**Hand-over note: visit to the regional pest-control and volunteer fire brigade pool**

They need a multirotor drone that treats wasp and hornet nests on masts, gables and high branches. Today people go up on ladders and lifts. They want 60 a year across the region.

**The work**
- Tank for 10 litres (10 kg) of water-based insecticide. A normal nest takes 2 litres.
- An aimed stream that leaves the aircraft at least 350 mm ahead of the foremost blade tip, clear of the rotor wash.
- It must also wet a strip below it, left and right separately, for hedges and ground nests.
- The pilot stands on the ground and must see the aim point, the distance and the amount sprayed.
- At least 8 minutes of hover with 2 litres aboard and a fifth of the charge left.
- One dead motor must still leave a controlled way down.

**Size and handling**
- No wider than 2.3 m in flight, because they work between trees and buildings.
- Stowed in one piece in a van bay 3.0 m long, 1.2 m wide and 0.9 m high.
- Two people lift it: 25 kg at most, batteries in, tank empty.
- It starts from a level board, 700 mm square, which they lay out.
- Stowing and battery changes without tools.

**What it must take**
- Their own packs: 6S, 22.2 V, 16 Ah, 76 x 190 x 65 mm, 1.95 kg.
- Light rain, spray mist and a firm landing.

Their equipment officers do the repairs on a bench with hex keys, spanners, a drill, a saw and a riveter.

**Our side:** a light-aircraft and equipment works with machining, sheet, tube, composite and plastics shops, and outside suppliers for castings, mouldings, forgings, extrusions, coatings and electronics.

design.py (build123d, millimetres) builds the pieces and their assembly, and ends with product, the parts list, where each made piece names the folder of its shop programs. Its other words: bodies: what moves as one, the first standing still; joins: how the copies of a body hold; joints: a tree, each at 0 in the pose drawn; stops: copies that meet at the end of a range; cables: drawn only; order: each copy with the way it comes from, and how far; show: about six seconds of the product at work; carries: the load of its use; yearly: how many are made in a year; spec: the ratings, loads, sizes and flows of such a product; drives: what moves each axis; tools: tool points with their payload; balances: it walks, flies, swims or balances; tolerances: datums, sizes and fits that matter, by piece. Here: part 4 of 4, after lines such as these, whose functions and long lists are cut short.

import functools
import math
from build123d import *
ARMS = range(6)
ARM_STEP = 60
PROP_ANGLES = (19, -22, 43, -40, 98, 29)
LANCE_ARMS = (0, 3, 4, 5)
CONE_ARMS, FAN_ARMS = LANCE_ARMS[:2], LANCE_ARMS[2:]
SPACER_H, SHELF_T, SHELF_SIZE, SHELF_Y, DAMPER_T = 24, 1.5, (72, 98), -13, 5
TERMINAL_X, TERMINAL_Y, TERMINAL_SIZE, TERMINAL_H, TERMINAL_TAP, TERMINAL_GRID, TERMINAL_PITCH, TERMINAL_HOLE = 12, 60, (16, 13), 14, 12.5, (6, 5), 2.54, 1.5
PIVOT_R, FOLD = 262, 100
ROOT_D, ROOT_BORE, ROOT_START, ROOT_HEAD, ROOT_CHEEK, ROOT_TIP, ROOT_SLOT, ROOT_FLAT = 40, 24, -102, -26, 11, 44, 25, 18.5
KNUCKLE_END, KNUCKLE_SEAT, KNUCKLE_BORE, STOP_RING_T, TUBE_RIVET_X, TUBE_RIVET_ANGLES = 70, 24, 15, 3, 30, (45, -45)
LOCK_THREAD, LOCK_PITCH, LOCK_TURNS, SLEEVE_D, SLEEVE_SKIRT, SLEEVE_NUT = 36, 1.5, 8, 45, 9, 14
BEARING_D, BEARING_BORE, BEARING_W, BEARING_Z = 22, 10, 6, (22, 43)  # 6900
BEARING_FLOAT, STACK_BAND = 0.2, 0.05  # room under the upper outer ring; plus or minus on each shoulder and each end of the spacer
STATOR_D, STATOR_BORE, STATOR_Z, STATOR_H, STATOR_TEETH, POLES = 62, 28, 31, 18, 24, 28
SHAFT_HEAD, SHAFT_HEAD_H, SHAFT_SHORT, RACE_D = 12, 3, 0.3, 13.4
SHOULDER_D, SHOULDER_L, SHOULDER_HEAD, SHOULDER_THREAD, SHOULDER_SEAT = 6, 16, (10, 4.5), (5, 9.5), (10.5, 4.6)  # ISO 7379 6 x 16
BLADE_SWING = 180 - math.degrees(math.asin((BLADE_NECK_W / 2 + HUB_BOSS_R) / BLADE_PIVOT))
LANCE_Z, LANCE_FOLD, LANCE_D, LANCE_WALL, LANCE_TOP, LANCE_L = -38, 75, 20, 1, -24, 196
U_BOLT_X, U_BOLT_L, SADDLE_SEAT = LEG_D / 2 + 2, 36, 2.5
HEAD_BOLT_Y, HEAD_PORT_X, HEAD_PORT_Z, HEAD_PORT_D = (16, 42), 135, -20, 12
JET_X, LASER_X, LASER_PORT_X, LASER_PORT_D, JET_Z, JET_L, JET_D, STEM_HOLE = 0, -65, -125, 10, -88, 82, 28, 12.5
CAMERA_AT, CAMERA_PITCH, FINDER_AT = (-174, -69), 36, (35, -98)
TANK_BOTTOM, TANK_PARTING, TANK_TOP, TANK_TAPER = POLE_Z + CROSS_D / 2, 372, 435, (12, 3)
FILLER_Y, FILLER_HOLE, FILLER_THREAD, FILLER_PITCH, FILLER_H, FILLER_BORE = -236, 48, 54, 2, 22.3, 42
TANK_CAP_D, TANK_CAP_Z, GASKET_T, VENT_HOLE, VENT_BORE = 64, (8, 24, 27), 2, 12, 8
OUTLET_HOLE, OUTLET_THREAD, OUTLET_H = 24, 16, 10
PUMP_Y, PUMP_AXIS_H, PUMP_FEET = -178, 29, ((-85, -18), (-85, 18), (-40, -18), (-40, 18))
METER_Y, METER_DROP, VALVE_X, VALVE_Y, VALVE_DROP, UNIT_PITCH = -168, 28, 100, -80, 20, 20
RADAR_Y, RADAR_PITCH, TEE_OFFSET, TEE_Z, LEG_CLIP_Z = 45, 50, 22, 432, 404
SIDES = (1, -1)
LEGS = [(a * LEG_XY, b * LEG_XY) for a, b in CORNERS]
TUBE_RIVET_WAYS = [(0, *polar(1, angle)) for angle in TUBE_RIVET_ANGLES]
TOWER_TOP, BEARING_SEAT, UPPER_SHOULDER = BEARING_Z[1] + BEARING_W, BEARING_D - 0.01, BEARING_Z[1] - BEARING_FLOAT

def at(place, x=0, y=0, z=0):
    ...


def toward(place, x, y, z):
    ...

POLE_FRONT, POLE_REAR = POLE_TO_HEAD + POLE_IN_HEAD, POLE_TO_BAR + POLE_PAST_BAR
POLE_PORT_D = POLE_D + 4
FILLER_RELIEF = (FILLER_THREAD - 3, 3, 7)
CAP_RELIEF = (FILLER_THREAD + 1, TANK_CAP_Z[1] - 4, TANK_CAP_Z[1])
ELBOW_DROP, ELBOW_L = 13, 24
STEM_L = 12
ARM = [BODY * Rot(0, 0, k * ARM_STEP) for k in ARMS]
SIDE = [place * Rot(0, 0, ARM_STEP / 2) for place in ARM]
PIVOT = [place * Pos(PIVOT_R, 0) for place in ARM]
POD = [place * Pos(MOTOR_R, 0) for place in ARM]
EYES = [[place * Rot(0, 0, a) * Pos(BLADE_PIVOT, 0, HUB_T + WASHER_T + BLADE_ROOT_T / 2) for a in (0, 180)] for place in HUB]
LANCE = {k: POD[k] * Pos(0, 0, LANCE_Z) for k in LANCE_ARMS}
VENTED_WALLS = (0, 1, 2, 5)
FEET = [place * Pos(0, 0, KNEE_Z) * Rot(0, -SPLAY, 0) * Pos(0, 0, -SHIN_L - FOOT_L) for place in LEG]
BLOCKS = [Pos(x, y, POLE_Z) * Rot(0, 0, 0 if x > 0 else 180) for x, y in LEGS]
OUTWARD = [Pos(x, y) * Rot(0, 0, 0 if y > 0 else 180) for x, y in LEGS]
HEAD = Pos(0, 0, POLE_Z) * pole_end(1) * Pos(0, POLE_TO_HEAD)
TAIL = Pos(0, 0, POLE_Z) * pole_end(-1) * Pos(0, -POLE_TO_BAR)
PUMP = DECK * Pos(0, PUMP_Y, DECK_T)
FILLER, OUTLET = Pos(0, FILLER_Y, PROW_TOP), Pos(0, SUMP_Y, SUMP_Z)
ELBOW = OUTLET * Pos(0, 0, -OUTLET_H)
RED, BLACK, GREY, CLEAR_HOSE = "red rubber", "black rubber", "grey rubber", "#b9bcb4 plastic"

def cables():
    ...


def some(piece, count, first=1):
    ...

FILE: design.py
def of(k, piece, count=1):
    """The copies of a piece that belong to the k-th of like assemblies."""
    return some(piece, count, k * count + 1)


def one(k, piece):
    return f"{piece}-{k + 1}"


def cover(k):
    return one(LANCE_ARMS.index(k), "Lance cover") if k in LANCE_ARMS else one(k - 1, "Pod cover")


def blades(k):
    return of(k // 2, "Blade CW" if k % 2 else "Blade CCW", 2)


def nozzle(k):
    kind, n = ("Cone", CONE_ARMS.index(k)) if k in CONE_ARMS else ("Fan", FAN_ARMS.index(k))
    return [one(n, f"{kind} nozzle"), one(n, f"{kind} tip"), *([one(n, "Nozzle shroud")] if k in CONE_ARMS else [])]


def thread(d, pitch, start, end, male=False):
    return {"male": male, "d": d, "pitch": pitch, "from": list(start), "to": list(end)}


def made(material, finish, **more):
    return {"material": material, "finish": finish, **more}


def bought(name, finish=None, grams=None, **more):
    return {"bought": name, **({"finish": finish} if finish else {}), **({"grams": grams} if grams else {}), **more}


BAR, SHEET, NYLON, ACETAL, STAINLESS, EPDM = "aluminium 6061-T6", "aluminium 5052-H32", "PA12", "acetal (POM)", "stainless steel 304", "rubber EPDM"
ANODISED, BLACK_PLASTIC, WHITE_PLASTIC, YELLOW, CREAM = "#17181a anodised aluminium", "black plastic", "white plastic", "#e6cc12 plastic", "#eedca8 paint"
GREEN_LENS, TEAL, DARK_RED = "#5fe0a8 plastic", "#46b8c4 plastic", "#8c1c2c plastic"
MOTOR = "frameless outrunner motor kit 6218, 24 slots, 28 poles, 150 rpm/V, 44.4 V 2100 W"
PUMP_UNIT = "brushless motor 12S, 36 to 52 V, 60 W with driver and diaphragm pump, 5 L/min, 0.35 MPa"
VALVE_UNIT = "solenoid valve 12S, 36 to 52 V, 7 W, sealed, normally shut, 8 mm push-in, with lamp"
CAMERA_UNIT = "aiming camera 720p 12 V 3 W, sealed, with video aerial"
FAN_UNIT, CONE_UNIT = "flat fan nozzle 110-015 with anti-drip valve, 8 mm push-in", "hollow cone nozzle 80-015 with check valve, 8 mm push-in"

MADE = {
    **{name: made(BAR, ANODISED) for name in ("Lower plate", "Upper plate", "Arm clamp", "Arm root", "Arm tube", "Motor mount", "Mount cap", "Motor base", "Motor bell", "Prop hub",
                                              "Hub cap", "Stop ring", "Drop tube", "Leg A", "Leg B", "Leg socket", "Pole clamp", "Pole cap", "Bearer", "Cross tube")},
    **{name: made(SHEET, ANODISED) for name in ("Avionics shelf", "Pump deck", "Battery tray")},
    **{name: made(NYLON, BLACK_PLASTIC) for name in ("Side wall", "Pod cover", "Lance cover", "Lance knuckle", "Pole saddle", "Pole core", "Crossbar core", "Leg saddle", "Tank bracket",
                                                     "Battery guide")},
    "Arm knuckle": made(BAR, ANODISED, threads=[thread(LOCK_THREAD, LOCK_PITCH, (ROOT_TIP + 1, 0, 0), (KNUCKLE_END, 0, 0), True)]),
    "Lock sleeve": made(BAR, ANODISED, threads=[thread(LOCK_THREAD, LOCK_PITCH, (0, 0, 0), (0, 0, SLEEVE_NUT))]),
    "Mast foot": made(BAR, ANODISED),
    "Fold pin": made("stainless steel 420", "stainless steel"),
    "Bearing spacer": made(BAR, "aluminium"),
    "Blade washer": made(ACETAL, BLACK_PLASTIC),
    "Motor shaft": made(STAINLESS, "stainless steel"),
    "Motor yoke": made("mild steel S235", "black paint"),
    "Pole plug": made(NYLON, "grey plastic"),
    "Crossbar saddle": made(NYLON, "grey plastic"),
    "Canopy": made("ABS", BLACK_PLASTIC),
    "Nozzle shroud": made(NYLON, DARK_RED),
    "Mast": made(BAR, "aluminium"),
    "Pole": made(BAR, "aluminium"),
    "Crossbar": made(STAINLESS, "stainless steel"),
    "Head box": made(SHEET, CREAM),
    "Head lid": made(SHEET, CREAM),
    "Tank": made("HDPE", YELLOW),
    "Filler neck": made("HDPE", YELLOW, threads=[thread(FILLER_THREAD, FILLER_PITCH, (0, 0, FILLER_RELIEF[2]), (0, 0, FILLER_H), True)]),
    "Tank cap": made(ACETAL, WHITE_PLASTIC, threads=[thread(FILLER_THREAD, FILLER_PITCH, (0, 0, TANK_CAP_Z[0]), (0, 0, CAP_RELIEF[1]))]),
    "Outlet boss": made("HDPE", YELLOW),
    "Canopy seal": made("foam", "black foam"),
    "Friction washer": made(EPDM, BLACK),
    "Fold brake": made(EPDM, BLACK),
    "Battery mat": made(EPDM, BLACK),
    "Cap gasket": made(EPDM, BLACK),
    "Damping pad": made("foam", "grey foam"),
    "Tank pad": made("foam", "black foam"),
    "Power board": made("FR4", "green"),
}
STANDARD = {
    "ISO2338 4x8": ["Root dowel"], "ISO4762 M4x50": ["Clamp screw"], "ISO4762 M4x16": ["Mount screw"], "ISO4762 M4x25": ["Pole screw"], "ISO4762 M4x30": ["Hub screw"],
    "ISO4762 M3x12": ["Cover screw", "Controller screw"], "ISO10642 M4x12": ["Motor screw"], "ISO7380 M3x6": ["Lid screw"], "ISO7380 M3x8": ["Canopy screw", "Shelf screw"],
    "ISO7380 M4x6": ["Key screw", "Tray screw"], "ISO7380 M4x8": ["Pump screw", "Unit screw", "Head screw"], "ISO7380 M4x25": ["Deck bolt"], "ISO7380 M4x35": ["Leg bolt", "Block bolt"],
    "ISO7380 M4x40": ["Head bolt"], "ISO7380 M5x35": ["Lance bolt"], "ISO7380 M6x12": ["Shaft screw", "Mast screw", "Terminal screw"], "ISO7380 M6x16": ["Socket screw"],
    "ISO10511 M4": ["Clamp nut", "Leg nut", "Block nut", "Cross nut", "Deck nut", "Head nut"], "ISO7040 M5": ["Lance nut", "Blade nut"], "ISO7040 M8": ["Eye nut"],
    "ISO4035 M12x1.5": ["Stem nut"], "CLINCH M3": ["Canopy nut", "Lid nut"], "CLINCH M4": ["Tray nut"], "STANDOFF M3x8": ["Board standoff"], "DIN6799 6": ["Pin clip"],
    "ISO7089 M4": ["Leg washer"], "ISO7089 M5": ["Lance washer"], "ISO7089 M6": ["Shaft washer"], "DIN137 M6": ["Terminal washer"], "BEARING 6900": ["Bearing outer ring", "Bearing inner ring"],
}
UNITS = {
    **{name: bought("rubber membrane grommet for a 20 mm hole", BLACK, material="rubber") for name in ("Grommet", "Harness grommet", "Battery grommet", "Roof grommet")},
    **{name: bought(f"rubber grommet for a {hole} mm hole", BLACK, material="rubber")
       for name, hole in (("Head grommet", HEAD_PORT_D + 2), ("Pole grommet", POLE_PORT_D), ("Lid grommet", LASER_PORT_D))},
    "Root bung": bought("slit rubber cable bung for a 26 mm bore", BLACK, material="rubber"),

    "Wall vent": bought("snap-in membrane vent for a 5 mm hole", BLACK, material="TPE"),
    "Blade bolt": bought("shoulder screw ISO 7379 6 x 16, M5, 12.9, zinc flake", "blackened steel", 8,
                         threads=[thread(SHOULDER_THREAD[0], 0.8, (0, 0, -SHOULDER_L), (0, 0, -SHOULDER_L - SHOULDER_THREAD[1]), True)]),
    "Cross bolt": bought("U-bolt M4 for 20 mm tube, stainless", "stainless steel", 10,
                         threads=[thread(4, 0.7, (s * U_BOLT_X, U_BOLT_L - 18, 0), (s * U_BOLT_X, U_BOLT_L, 0), True) for s in SIDES]),
    "Tube rivet": bought("sealed blind rivet ISO 15973 4 x 8, aluminium", "aluminium", 0.6, material=SHEET, set=True),
    "Phase sleeve": bought("silicone sleeve for an 11 mm hole", BLACK, material="silicone"),
    "Mast bush": bought("silicone sleeve for an 11 mm hole", BLACK, material="silicone"),
    "Crossbar plug": bought("ribbed plug for 25 mm tube", "grey plastic", 3, material="LDPE"),
    "Tube plug": bought("ribbed plug for 16 mm tube", BLACK_PLASTIC, 1, material="LDPE"),
    "Lip trim": bought("rubber edge trim for 1.5 mm sheet", BLACK, material="rubber"),
    "Lock pellet": bought("polyurethane round cord 4 mm, 90 Shore A, cut to length", BLACK, material="TPU"),
    "Canopy spacer": bought("spacer 3.2 x 6 x 2", "aluminium", material=BAR),
    "Foot": bought("rubber plug-in foot for 20 x 2 tube", BLACK, material="rubber"),
    "Arm clip": bought("hose clip for 30 mm tube and 8 mm hose", BLACK_PLASTIC, 2, material="PA6"),
    "Pole clip": bought("hose clip for 25 mm tube and 8 mm hose", "grey plastic", 2, material="PA6"),
    "Leg clip": bought("stand-off hose clip for 20 mm tube and 8 mm hose", BLACK_PLASTIC, 2, material="PA6"),
    "Battery strap": bought("webbing strap 20 mm with cam buckle and sewn ends", "black fabric", 14, material="fabric"),
    "Hex spacer": bought("hexagon spacer M3 x 24, male and female", "brass", 4, threads=[thread(3, 0.5, (0, 0, 0), (0, 0, -7), True), thread(3, 0.5, (0, 0, SPACER_H), (0, 0, SPACER_H - 8))]),
    "Eye bolt": bought("eye bolt M8 x 65, stainless", "stainless steel", 68, threads=[thread(8, 1.25, (0, 0, -35), (0, 0, -65), True)]),
    "Front light": bought("LED strip 12 V 3 W, 130 mm, sealed", WHITE_PLASTIC, 8),
    "Side light": bought("LED strip 12 V 1 W, 50 mm, sealed", WHITE_PLASTIC, 3),
    "Satellite receiver": bought("GNSS receiver with compass 5 V", WHITE_PLASTIC, 60),
    "Receiver": bought("radio receiver 2.4 GHz, 12 channels, 5 V", WHITE_PLASTIC, 25),
    "Telemetry radio": bought("telemetry radio 5 V 1 W", WHITE_PLASTIC, 40),
    "Flight controller": bought("flight controller 5 V 3 W with gyroscopes, accelerometers, barometer and 3.3 V outputs", "dark grey paint", 60),
    "Power module": bought("power module 12S, 36 to 52 V, to 5 V 3 A and 12 V 2 A, potted", "dark grey paint", 35),
    "Motor socket": bought("XT60PW-F board socket 60 A", "yellow plastic", 4, material="brass"),  # plugs and sockets are brass in a nylon shell
    "Motor plug": bought("XT60 plug 60 A", "yellow plastic", 4, material="brass"),
    "Power terminal": bought("board terminal M6, 30 pins, 300 A", "zinc steel", 24, material="brass", threads=[thread(6, 1, (0, 0, TERMINAL_H), (0, 0, TERMINAL_H - TERMINAL_TAP))]),
    "Main fuse": bought("bolt-down fuse MIDI 58 V 200 A, slow, M6", "grey plastic", 5),
    "Current sensor": bought("Hall current sensor 400 A, 5 V, potted, with a 10 mm window", BLACK_PLASTIC, 12),
    "Ring lug": bought("ring terminal M6 for 25 mm2", "copper", 11, material="copper"),
    "Battery": bought("lithium polymer battery pack 6S 22.2 V 16 Ah 15 C, 30 C in bursts, with protection board, thermistor and pull loop", "dark grey plastic", 1950),
    "Battery plug": bought("anti-spark plug and socket 300 A, 12 mm contact, for 25 mm2", "red plastic", 55, material="brass"),
    "Speed controller": bought("sensorless motor controller 12S 80 A with a 5 V 1 A lamp output and phase sockets, potted", "#1f5a32 plastic", 70),
    "Phase plug": bought("insulated bullet plug 4 mm 70 A", BLACK_PLASTIC, 1.5, material="brass"),
    "Arm lamp": bought("LED navigation lamp 5 V 1 W", GREEN_LENS, 5),
    "Stator core": bought(MOTOR, "steel", 192),
    "Stator winding": bought(MOTOR, "copper", 85),
    "Magnet ring": bought(MOTOR, "nickel", 50),
    "Blade CCW": bought("folding propeller blade 24 x 8, anticlockwise, carbon-filled nylon, with a 6 mm steel bush", "#1b2026 plastic", 46, material="PA6-GF30"),
    "Blade CW": bought("folding propeller blade 24 x 8, clockwise, carbon-filled nylon, with a 6 mm steel bush", "#1b2026 plastic", 46, material="PA6-GF30"),
    "Pump motor": bought(PUMP_UNIT, "black paint", 190, threads=[thread(4, 0.7, (x, y, 0), (x, y, 9)) for x, y in PUMP_FEET]),
    "Pump head": bought(PUMP_UNIT, "#e4dcc4 plastic", 120),
    "Pump rotor": bought(PUMP_UNIT, "steel", 80),
    "Flowmeter": bought("turbine flowmeter 0.2 to 6 L/min, 5 V, 8 mm push-in", BLACK_PLASTIC, 40, threads=[thread(4, 0.7, (s * UNIT_PITCH / 2, 0, 0), (s * UNIT_PITCH / 2, 0, -9)) for s in SIDES]),
    "Valve": bought(VALVE_UNIT, BLACK_PLASTIC, 90, threads=[thread(4, 0.7, (0, s * UNIT_PITCH / 2, 0), (0, s * UNIT_PITCH / 2, -9)) for s in SIDES]),
    "Valve lamp": bought(VALVE_UNIT, GREEN_LENS, 5),
    "Terrain radar": bought("terrain radar 24 GHz 5 V 2 W", BLACK_PLASTIC, 110, threads=[thread(4, 0.7, (s * RADAR_PITCH / 2, 0, 0), (s * RADAR_PITCH / 2, 0, 9)) for s in SIDES]),
    "Hose cross": bought("push-in cross 8 mm", BLACK_PLASTIC, 14),
    "Hose tee": bought("push-in tee 8 mm", BLACK_PLASTIC, 11),
    "Hose branch": bought("push-in branch 8 mm", WHITE_PLASTIC, 11),
    "Drain tap": bought("angle ball valve 8 mm push-in", BLACK_PLASTIC, 20),
    "Hose coupling": bought("quick coupling 8 mm with shut-off", BLACK_PLASTIC, 22),
    "Outlet elbow": bought("tank outlet M16 x 1.5 with strainer and seal, 12 mm push-in", BLACK_PLASTIC, 16, threads=[thread(OUTLET_THREAD, 1.5, (0, 0, 0), (0, 0, 12), True)]),
    "Cap vent": bought("duckbill breather valve, 8 mm bore, FKM", BLACK, 2, material="rubber"),
    "Fan nozzle": bought(FAN_UNIT, BLACK_PLASTIC, 30, material="PA6-GF30"),
    "Fan tip": bought(FAN_UNIT, TEAL, 8),
    "Cone nozzle": bought(CONE_UNIT, BLACK_PLASTIC, 20, material="PA6-GF30"),
    "Cone tip": bought(CONE_UNIT, DARK_RED, 8),
    "Jet nozzle": bought("solid stream nozzle 2 mm on a bulkhead stem M12 x 1.5, 8 mm push-in", BLACK_PLASTIC, 35, threads=[thread(12, 1.5, (0, 0, 0), (0, 0, -STEM_L), True)]),
    "Aiming laser": bought("laser pointer 5 V 1 mW, sealed, on a stem M12 x 1.5", BLACK_PLASTIC, 45, threads=[thread(12, 1.5, (0, 0, 0), (0, 0, -STEM_L), True)]),
    "Stop switch": bought("sealed push button with changeover contact and guard ring, on a stem M12 x 1.5", "red plastic", 20,
                          threads=[thread(12, 1.5, (0, 0, 0), (0, 0, -STEM_L), True)]),
    "Range finder": bought("infrared range finder 12 m, 5 V 0.6 W, sealed", BLACK_PLASTIC, 15,
                           threads=[thread(4, 0.7, (s * UNIT_PITCH / 2, 0, 0), (s * UNIT_PITCH / 2, 0, 9)) for s in SIDES]),
    "Camera": bought(CAMERA_UNIT, BLACK_PLASTIC, 90, threads=[thread(4, 0.7, (0, 0, s * CAMERA_PITCH / 2), (0, 9, s * CAMERA_PITCH / 2)) for s in SIDES]),
    "Camera aerial": bought(CAMERA_UNIT, WHITE_PLASTIC, 10),
    "Head module": bought("video transmitter 12 V 3 W with 12 V and 5 V outputs, potted", "dark grey paint", 45),
}

BLOCK_BEARER = ("Bearer-1", "Bearer-1", "Bearer-2", "Bearer-2")
LEG_NAMES = ("Leg A-1", "Leg B-1", "Leg A-2", "Leg B-2")
ARM_PIECES = {"Arm knuckle": 1, "Fold brake": 2, "Tube rivet": 2, "Stop ring": 1, "Arm tube": 1, "Motor mount": 1, "Mount cap": 1, "Mount screw": 4, "Key screw": 1, "Phase sleeve": 1,
              "Speed controller": 1, "Controller screw": 2, "Phase plug": 3, "Cover screw": 2, "Arm lamp": 1, "Motor base": 1, "Motor screw": 4, "Stator core": 1, "Stator winding": 1,
              "Bearing outer ring": 2}
ROTOR_PIECES = {"Bearing inner ring": 2, "Motor shaft": 1, "Shaft washer": 1, "Shaft screw": 1, "Motor bell": 1, "Motor yoke": 1, "Magnet ring": 1, "Prop hub": 1, "Hub cap": 1, "Hub screw": 2,
                "Bearing spacer": 1, "Blade bolt": 2, "Blade nut": 2, "Blade washer": 4}
UNLOCKED, STOWED, NEIGHBOUR_FOLD = 360 * LOCK_TURNS, 85, 70
Z = [0, 0, 1]
STOW = {name: value for k in ARMS for name, value in ((f"rotor {k + 1}", (90 + k * ARM_STEP - PROP_ANGLES[k]) % 360), (f"blade {k + 1}a", STOWED), (f"blade {k + 1}b", -STOWED))}
STOW |= {f"lance {k + 1}": LANCE_FOLD for k in LANCE_ARMS}

bodies, joints, stops, drives = {"frame": ["Lower plate-1"]}, [], [], []
joins = [
    *[[n, "Lower plate-1", "press"] for n in some("Board standoff", 4) + some("Tray nut", 4)], *[[n, "Upper plate-1", "press"] for n in some("Canopy nut", 6)],
    *[[n, "Head box-1", "press"] for n in some("Lid nut", 4)], *[[n, "Power board-1", "solder"] for n in some("Motor socket", 6) + some("Power terminal", 3)],
    *[[one(k, "Motor plug"), one(k, "Motor socket"), "press"] for k in ARMS],  # held by their sprung contacts, and pulled by hand
    *[[c, one(k, "Speed controller"), "press"] for k in ARMS for c in of(k, "Phase plug", 3)],  # likewise; two are swapped for a clockwise rotor
    ["Mast bush-1", "Mast foot-1", "glue"], ["Mast-1", "Mast foot-1", "glue"], ["Satellite receiver-1", "Mast-1", "glue"], ["Battery guide-1", "Lower plate-1", "glue"],
    *[[c, "Battery tray-1", "glue"] for c in ("Tank pad-1", *some("Battery mat", 4), "Lip trim-1")],
    *[[a, b, "glue"] for a, b in (("Front light-1", "Side wall-5"), ("Side light-1", "Side wall-4"), ("Receiver-1", "Upper plate-1"), ("Telemetry radio-1", "Upper plate-1"),
                                  ("Damping pad-1", "Avionics shelf-1"), ("Flight controller-1", "Damping pad-1"), ("Power module-1", "Avionics shelf-1"),
                                  ("Current sensor-1", "Lower plate-1"), ("Head module-1", "Head lid-1"))],  # double-sided tape, which peels off for a change
    ["Battery strap-1", "Battery tray-1", "tie"],  # each half is threaded through its slot once; at a change of packs only the buckle in front is worked
    *[[one(n, plug), tube_name, "press"] for plug, tube_name in (("Crossbar plug", "Crossbar-1"), ("Tube plug", "Cross tube-1")) for n in range(2)],
    ["Filler neck-1", "Tank-1", "weld"], ["Outlet boss-1", "Tank-1", "weld"],  # spin welds
    *[[one(n, "Leg clip"), leg_name, "clamp"] for n, leg_name in enumerate(LEG_NAMES[:1:-1])],
    *[[one(n, "Foot"), LEG_NAMES[n], "press"] for n in range(4)], *[[one(n, "Pole clamp"), BLOCK_BEARER[n], "glue"] for n in range(4)],
    *[[one(n, "Pole cap"), "Pole-1" if x > 0 else "Pole-2", "clamp"] for n, (x, _) in enumerate(LEGS)], *[[c, one(n, "Pole"), "clamp"] for n in range(2) for c in of(n, "Pole clip", 4)],
    ["Pole clip-9", "Pole-2", "clamp"],
]
for k in ARMS:
    n, arm, rotor = k + 1, f"arm {k + 1}", f"rotor {k + 1}"
    bodies[arm] = [c for piece, count in ARM_PIECES.items() for c in of(k, piece, count)] + [cover(k)]
    bodies[f"sleeve {n}"] = of(k, "Lock sleeve") + of(k, "Lock pellet")
    bodies[rotor] = [c for piece, count in ROTOR_PIECES.items() for c in of(k, piece, count)]
    ahead = n % len(ARMS) + 1
    joints += [
        {"name": f"fold {n}", "type": "hinge", "on": "frame", "moves": arm, "at": at(PIVOT[k]), "axis": Z, "range": [0, FOLD], "holds_by": [of(k, "Fold brake", 2)[0], one(k, "Arm root")],
         "after": {**STOW, f"lock {n}": UNLOCKED, f"lock {ahead}": UNLOCKED, f"fold {ahead}": NEIGHBOUR_FOLD}},
        {"name": f"lock {n}", "type": "screw", "on": arm, "moves": f"sleeve {n}", "at": at(PIVOT[k]), "axis": toward(ARM[k], 1, 0, 0), "pitch": LOCK_PITCH, "range": [0, UNLOCKED],
         "holds_by": [one(k, "Lock pellet"), one(k, "Arm knuckle")]},
        {"name": rotor, "type": "hinge", "on": arm, "moves": rotor, "at": at(POD[k], z=STATOR_Z), "axis": Z},
    ]
    stops += [{"joint": f"fold {n}", "at": end, "between": [one(k, "Arm knuckle"), one(k, "Arm root")]} for end in (0, FOLD)]
    stops += [{"joint": f"lock {n}", "at": end, "between": [one(k, "Lock sleeve"), one(k, piece)]} for end, piece in ((0, "Arm root"), (UNLOCKED, "Stop ring"))]
    drives.append({"joint": rotor, "by": [one(k, "Stator core"), one(k, "Magnet ring")], "rated": 1.8, "peak": 3, "speed": 6660 * 6})  # hover with a full tank takes 1.5 N m; speed without load
    for side, blade, eye, washer_name in zip("ab", blades(k), EYES[k], of(k, "Blade washer", 4)[1::2]):
        name = f"blade {n}{side}"
        bodies[name] = [blade]
        joints.append({"name": name, "type": "hinge", "on": rotor, "moves": name, "at": at(eye), "axis": Z, "range": [-BLADE_SWING, BLADE_SWING],
                       "holds_by": [washer_name, blade]})  # at rest; in flight the spin holds it out
        stops += [{"joint": name, "at": s * BLADE_SWING, "between": [blade, one(k, "Prop hub")]} for s in SIDES]
    joins += [[one(k, "Root dowel"), of(k, "Arm clamp", 4)[2], "press"], [one(k, "Mount cap"), one(k, "Arm tube"), "clamp"], [one(k, "Arm lamp"), cover(k), "glue"]]
    joins += [[one(k, a), one(k, b), "glue"] for a, b in (("Arm tube", "Arm knuckle"), ("Stop ring", "Arm tube"), ("Lock pellet", "Lock sleeve"), ("Phase sleeve", "Motor mount"),
                                                          ("Stator core", "Motor base"), ("Motor yoke", "Motor bell"), ("Magnet ring", "Motor yoke"))]
    joins += [[c, one(k, "Arm tube"), "stake"] for c in of(k, "Tube rivet", 2)]
    joins += [[c, one(k, "Arm knuckle"), "glue"] for c in of(k, "Fold brake", 2)] + [[one(k, "Root bung"), one(k, "Arm root"), "press"]]
    joins += [[c, one(k, "Motor base"), "press"] for c in of(k, "Bearing outer ring", 2)] + [[one(k, "Motor bell"), one(k, "Motor shaft"), "press"]]
for i, k in enumerate(LANCE_ARMS):
    name, arm = f"lance {k + 1}", f"arm {k + 1}"
    bodies[arm] += of(i, "Arm clip", 2) + of(i, "Lance bolt") + of(i, "Lance washer", 2) + of(i, "Lance nut")
    bodies[name] = [one(i, "Lance knuckle"), *of(i, "Friction washer", 2), one(i, "Drop tube"), *nozzle(k)]
    joints.append({"name": name, "type": "hinge", "on": arm, "moves": name, "at": at(LANCE[k]), "axis": toward(ARM[k], 0, 1, 0), "range": [0, LANCE_FOLD],
                   "holds_by": [of(i, "Friction washer", 2)[0], cover(k)]})
    stops += [{"joint": name, "at": end, "between": [one(i, "Lance knuckle"), cover(k)]} for end in (0, LANCE_FOLD)]
    joins += [[c, one(i, "Drop tube"), "glue"] for c in [one(i, "Lance knuckle"), *nozzle(k)[::2]]] + [[c, one(k, "Arm tube"), "clamp"] for c in of(i, "Arm clip", 2)]
    joins += [[c, one(i, "Lance knuckle"), "glue"] for c in of(i, "Friction washer", 2)]
bodies["pump rotor"] = ["Pump rotor-1"]
joints.append({"name": "pump", "type": "hinge", "on": "frame", "moves": "pump rotor", "at": at(PUMP, z=PUMP_AXIS_H), "axis": [1, 0, 0]})
drives.append({"joint": "pump", "by": ["Pump motor-1", "Pump rotor-1"], "rated": 0.15, "peak": 0.3, "speed": 3000 * 6})  # 47 W at the shaft

ABOVE, BELOW, AHEAD, BEHIND = (0, 0, 1), (0, 0, -1), (0, 1, 0), (0, -1, 0)


def put(copies, way=None, travel=60, **more):
    return {"put": [copies] if isinstance(copies, str) else copies, **({"from": [round(v, 4) for v in way], "travel": travel} if way else {}), **more}


def group(name, steps, way, travel):
    return [{"group": name, "steps": steps}, put(f"@{name}", way, travel)]


def arm_steps(k):
    out, inward, across, back = (toward(ARM[k], *way, 0) for way in ((1, 0), (-1, 0), (0, 1), (0, -1)))
    rings = list(zip(of(k, "Bearing outer ring", 2), of(k, "Bearing inner ring", 2)))
    bell = [put(of(k, "Motor bell")), put(of(k, "Motor shaft"), ABOVE), put(of(k, "Motor yoke"), BELOW), put(of(k, "Magnet ring"), BELOW)]
    motor = [put(of(k, "Motor base")), put(list(rings[0]), BELOW), put(of(k, "Bearing spacer"), ABOVE), put(list(rings[1]), ABOVE), put(of(k, "Stator core") + of(k, "Stator winding"), ABOVE),
             *group(f"bell {k + 1}", bell, ABOVE, 60), put(of(k, "Shaft washer"), BELOW), put(of(k, "Shaft screw"), BELOW)]
    drive = [put(of(k, "Motor mount")), *group(f"motor {k + 1}", motor, ABOVE, 40),
             *(put(c, BELOW) for c in (of(k, "Motor screw", 4), of(k, "Phase sleeve"), of(k, "Speed controller"), of(k, "Controller screw", 2))),
             put(of(k, "Phase plug", 3), path=[[round(10 * v, 3) for v in out], [0, 0, -40]])]
    clips = [put(c, out, 300) for c in of(LANCE_ARMS.index(k), "Arm clip", 2)] if k in LANCE_ARMS else []
    rivets = [put(c, toward(ARM[k], *way), 20) for c, way in zip(of(k, "Tube rivet", 2), TUBE_RIVET_WAYS)]
    brakes, pins = ([put(c, way, 20) for c, way in zip(of(k, piece, 2), (ABOVE, BELOW))] for piece in ("Fold brake", "Fold pin"))
    arm = [put(of(k, "Arm tube")), put(of(k, "Arm knuckle"), inward), *rivets, *brakes, put(of(k, "Lock sleeve"), out, 400), put(of(k, "Lock pellet"), ABOVE, 10), put(of(k, "Stop ring"), out, 400), *clips,
           *group(f"drive {k + 1}", drive, ABOVE, 60), put(of(k, "Mount cap"), BELOW), put(of(k, "Key screw"), BELOW), put(of(k, "Mount screw", 4), BELOW),
           put(cover(k), BELOW), put(of(k, "Cover screw", 2), BELOW), put(of(k, "Arm lamp"), out)]
    if k in LANCE_ARMS:
        i = LANCE_ARMS.index(k)
        friction, washers = ([put(c, way, 10) for c, way in zip(of(i, piece, 2), (back, across))] for piece in ("Friction washer", "Lance washer"))
        lance = [put(of(i, "Drop tube")), put(of(i, "Lance knuckle"), ABOVE), *friction, *([put(nozzle(k)[2], BELOW)] if k in CONE_ARMS else []), put(nozzle(k)[:2], BELOW, 90)]
        arm += [*group(f"lance {k + 1}", lance, BELOW, 40), *washers, put(of(i, "Lance bolt"), back), put(of(i, "Lance nut"), across)]
    return [*group(f"arm {k + 1}", arm, out, 80), *pins, put(of(k, "Pin clip", 2), back, 30),
            put(of(k, "Motor plug"), path=[[round(20 * v, 3) for v in out], [0, 0, 80]])]


def prop_steps(k):
    washers = of(k, "Blade washer", 4)
    prop = [put(of(k, "Prop hub")), put(of(k, "Blade bolt", 2), BELOW), *(put(c, ABOVE, 40) for c in (washers[0::2], blades(k), washers[1::2], of(k, "Hub cap"), of(k, "Blade nut", 2)))]
    return [*group(f"propeller {k + 1}", prop, ABOVE, 40), put(of(k, "Hub screw", 2), ABOVE)]


def bolts(bolt, nut, places, first=0):
    steps = []
    for n, place in enumerate(places, first):
        steps += [put(one(n, bolt), toward(place, 0, 1, 0), 50), put(one(n, nut), toward(place, 0, -1, 0), 12)]
    return steps


clamps = some("Arm clamp", 24)
board_steps = [put("Power board-1"), put(some("Motor socket", 6) + some("Power terminal", 3), ABOVE)]
roof_steps = [put("Upper plate-1"), put(some("Canopy nut", 6), BELOW), put("Roof grommet-1", ABOVE)]
tray_steps = [put("Battery tray-1"), put(["Lip trim-1", *some("Battery mat", 4)], ABOVE, 100), put("Tank pad-1", BELOW)]
body_steps = [
    put("Lower plate-1"), put(some("Board standoff", 4), BELOW), put(some("Tray nut", 4), ABOVE), put(["Grommet-1", "Harness grommet-1", *some("Battery grommet", 2)], ABOVE),
    *[put(c, ABOVE) for c in (clamps[0::2], some("Root dowel", 6), some("Arm root", 6), clamps[1::2], "Mast foot-1")], put("Mast screw-1", BELOW), put("Mast bush-1", (1, 0, 0), 10),
    *[put(one(k, "Root bung"), toward(ARM[k], -1, 0, 0), 12) for k in ARMS], put(some("Leg socket", 4), ABOVE, 90), put(some("Side wall", 6), ABOVE),
    *[put(one(n, "Wall vent"), toward(SIDE[k], 1, 0, 0), 10) for n, k in enumerate(VENTED_WALLS)], *group("roof", roof_steps, ABOVE, 60),
    put(some("Clamp screw", 24), ABOVE), put(some("Clamp nut", 24), BELOW), put(some("Socket screw", 4), ABOVE),
    *group("board", board_steps, ABOVE, 60),
    *[put(c, ABOVE) for c in (some("Hex spacer", 4), "Main fuse-1", "Current sensor-1", some("Ring lug", 2), some("Terminal washer", 3), some("Terminal screw", 3))],
    *[put(c, ABOVE) for c in ("Avionics shelf-1", some("Shelf screw", 4), "Damping pad-1", "Flight controller-1", "Power module-1")],
    put("Battery guide-1", BELOW), *group("tray", tray_steps, BELOW, 60), put(some("Tray screw", 4), BELOW, 20),
    put("Front light-1", toward(SIDE[4], 1, 0, 0)), put("Side light-1", toward(SIDE[3], 1, 0, 0)),
    *[put(c, ABOVE) for c in (["Receiver-1", "Telemetry radio-1"], "Mast-1", "Satellite receiver-1")],
]
deck_steps = [put("Pump deck-1"), put(["Flowmeter-1", "Terrain radar-1"], BELOW), *[put([one(n, "Valve"), one(n, "Valve lamp")], BELOW) for n in range(2)], put(some("Unit screw", 8), ABOVE),
              put(["Pump motor-1", "Pump head-1", "Pump rotor-1"], ABOVE), put(some("Pump screw", 4), BELOW)]
cap_steps = [put("Tank cap-1"), put("Cap vent-1", ABOVE), put("Cap gasket-1", BELOW)]
tank_steps = [put("Tank-1"), put("Filler neck-1", ABOVE), put("Outlet boss-1", BELOW), put("Outlet elbow-1", BELOW), *group("cap", cap_steps, ABOVE, 30)]
FORWARD, BACKWARD, HEAD_UP, HEAD_DOWN = (toward(HEAD, *way) for way in (AHEAD, BEHIND, ABOVE, BELOW))
head_steps = [put("Head box-1"), put(some("Lid nut", 2), HEAD_DOWN, 10), put(some("Lid nut", 2, 3), HEAD_UP, 10), put(some("Head grommet", 2) + some("Pole grommet", 2), BACKWARD),
              put(["Valve-3", "Valve lamp-3"], FORWARD, 80), put(some("Head screw", 2), HEAD_DOWN),
              put("Stop switch-1", HEAD_UP), put("Stem nut-3", HEAD_DOWN, 30)]
lid_steps = [put("Head lid-1"), put(["Lid grommet-1", "Jet nozzle-1", "Aiming laser-1", "Range finder-1"], FORWARD), put(["Camera-1", "Camera aerial-1"], FORWARD),
             put(some("Stem nut", 2) + some("Head screw", 4, 3), BACKWARD, 30), put("Head module-1", BACKWARD)]
order = [
    put(list(LEG_NAMES)), *[put(one(n, "Foot"), toward(FEET[n], 0, 0, -1)) for n in range(4)],
    put(some("Leg saddle", 2), AHEAD), put("Cross tube-1", AHEAD), put(some("Cross bolt", 2), BEHIND), put(some("Cross nut", 4), AHEAD, 12),
    *group("deck", deck_steps, ABOVE, 420), put(some("Deck bolt", 2), ABOVE), put(some("Deck nut", 2), BELOW),
    *[step for n, (right, left) in enumerate(((1, 2), (4, 3)))
      for step in group(f"cross frame {n + 1}", [put(one(n, "Bearer")), put(f"Pole clamp-{right}", (1, 0, 0)), put(f"Pole clamp-{left}", (-1, 0, 0))], ABOVE, 290)],
    *bolts("Block bolt", "Block nut", OUTWARD), put(some("Deck bolt", 2, 3), BEHIND), put(some("Deck nut", 2, 3), AHEAD),
    put(some("Tank bracket", 4), ABOVE, 200), *bolts("Block bolt", "Block nut", OUTWARD, 4),
    put(some("Leg clip", 2), ABOVE, 120),
    *group("tank", tank_steps, ABOVE, 320), *group("body", body_steps, ABOVE, 160),
    *[put(c, toward(place, 0, s, 0), 10) for n, place in enumerate(OUTWARD) for c, s in zip(of(n, "Leg washer", 2), SIDES)], *bolts("Leg bolt", "Leg nut", OUTWARD),
    *[step for k in ARMS for step in arm_steps(k)], *[put(c, ABOVE) for c in ("Canopy seal-1", some("Canopy spacer", 6), "Canopy-1", some("Canopy screw", 6))],
    *[step for k in ARMS for step in prop_steps(k)],
    put("Pole-1", (1, 0, 0), 40), *group("left pole", [put("Pole-2"), put("Pole clip-9", along="Pole-2")], (-1, 0, 0), 40),
    *[put(c, toward(BLOCKS[n], 1, 0, 0)) for n in range(4) for c in (of(n, "Pole cap"), of(n, "Pole screw", 2))],
    put(some("Pole plug", 2), toward(TAIL, 0, -1, 0)), put(some("Crossbar saddle", 2), toward(TAIL, 0, 0, -1)), put("Crossbar-1", toward(TAIL, 0, 0, -1)),
    *[put(one(n, "Crossbar core"), (s, 0, 0), 220) for n, s in enumerate(SIDES)], put(some("Eye bolt", 2), toward(TAIL, 0, 0, 1), 80), put(some("Eye nut", 2), toward(TAIL, 0, 0, -1)),
    *[put([one(n, "Crossbar plug"), one(n, "Tube plug")], (s, 0, 0), 20) for n, s in enumerate(SIDES)],
    *[put(c, FORWARD, POLE_FRONT) for c in some("Pole clip", 8)], put(some("Pole core", 2), FORWARD), *group("head", head_steps, FORWARD, 80), put(some("Pole saddle", 2), FORWARD, 90),
    *[step for n, s in enumerate(SIDES) for step in (put(of(n, "Head bolt", 2), (s, 0, 0)), put(of(n, "Head nut", 2), (-s, 0, 0), 12))],
    *group("lid", lid_steps, FORWARD, 60), put(some("Lid screw", 2), HEAD_UP), put(some("Lid screw", 2, 3), HEAD_DOWN),
    put(some("Battery plug", 2), AHEAD), *[put(one(n, "Battery"), AHEAD, 320) for n in range(2)], put("Battery strap-1", in_place="threaded"), put("Battery plug-3", AHEAD),
    put(["Hose cross-1", "Hose coupling-1", "Drain tap-1"], BELOW, 40), put("Hose branch-1", AHEAD, 40), *[put(one(n, "Hose tee"), (s, 0, 0), 40) for n, s in enumerate(SIDES)],
]


def spun(turns):
    return {f"rotor {k + 1}": 360 * turns * (-1 if k % 2 else 1) for k in ARMS}


product = {
    "name": "Six-rotor wasp nest treatment drone",
    "yearly": 60,
    "pieces": {**{name: {"folder": name.lower().replace(" ", "_"), **piece} for name, piece in MADE.items()},
               **{name: {"bought": size} for size, names in STANDARD.items() for name in names}, **UNITS},
    "bodies": bodies,
    "joins": joins,
    "joints": joints,
    "stops": stops,
    "drives": drives,
    "tools": [{"on": "Tank-1", "at": [0, 0, (TANK_BOTTOM + TANK_TOP) / 2], "payload_kg": 10}],
    "balances": True,
    "cables": cables(),
    "order": order,
    "show": [{"light": True, "move": spun(2), "seconds": 1},
             {"move": {**spun(12), "pump": 3600}, "seconds": 3, "steady": True},
             {"move": {name: turns + STOW[name] for name, turns in spun(14).items()}, "seconds": 1},
             {"move": {**{name: value for name, value in STOW.items() if name not in spun(0)}, **{f"lock {k + 1}": UNLOCKED for k in ARMS}}, "seconds": 1},
             {"move": {f"fold {k + 1}": FOLD for k in ARMS}, "seconds": 1.5}],
    "carries": [{"on": ["Tank-1"], "newtons": 100}],
    "tolerances": {name: {"general": "ISO 2768-mK", "features": [{"at": [(d - 1) / 2, 0, z], "place": STACK_BAND} for z in (BEARING_Z[0] + BEARING_W, top)]}
                   for name, d, top in (("Motor base", BEARING_D, UPPER_SHOULDER), ("Bearing spacer", RACE_D, BEARING_Z[1]))},
    "spec": {"grams": 19700, "volts": 44.4, "watts": 4600,
             "flows": [{"of": "water", "bar": 0.05, "in": at(FILLER, z=10), "out": at(ELBOW, 0, 4 - ELBOW_L, -ELBOW_DROP), "bore": 3}]},
}
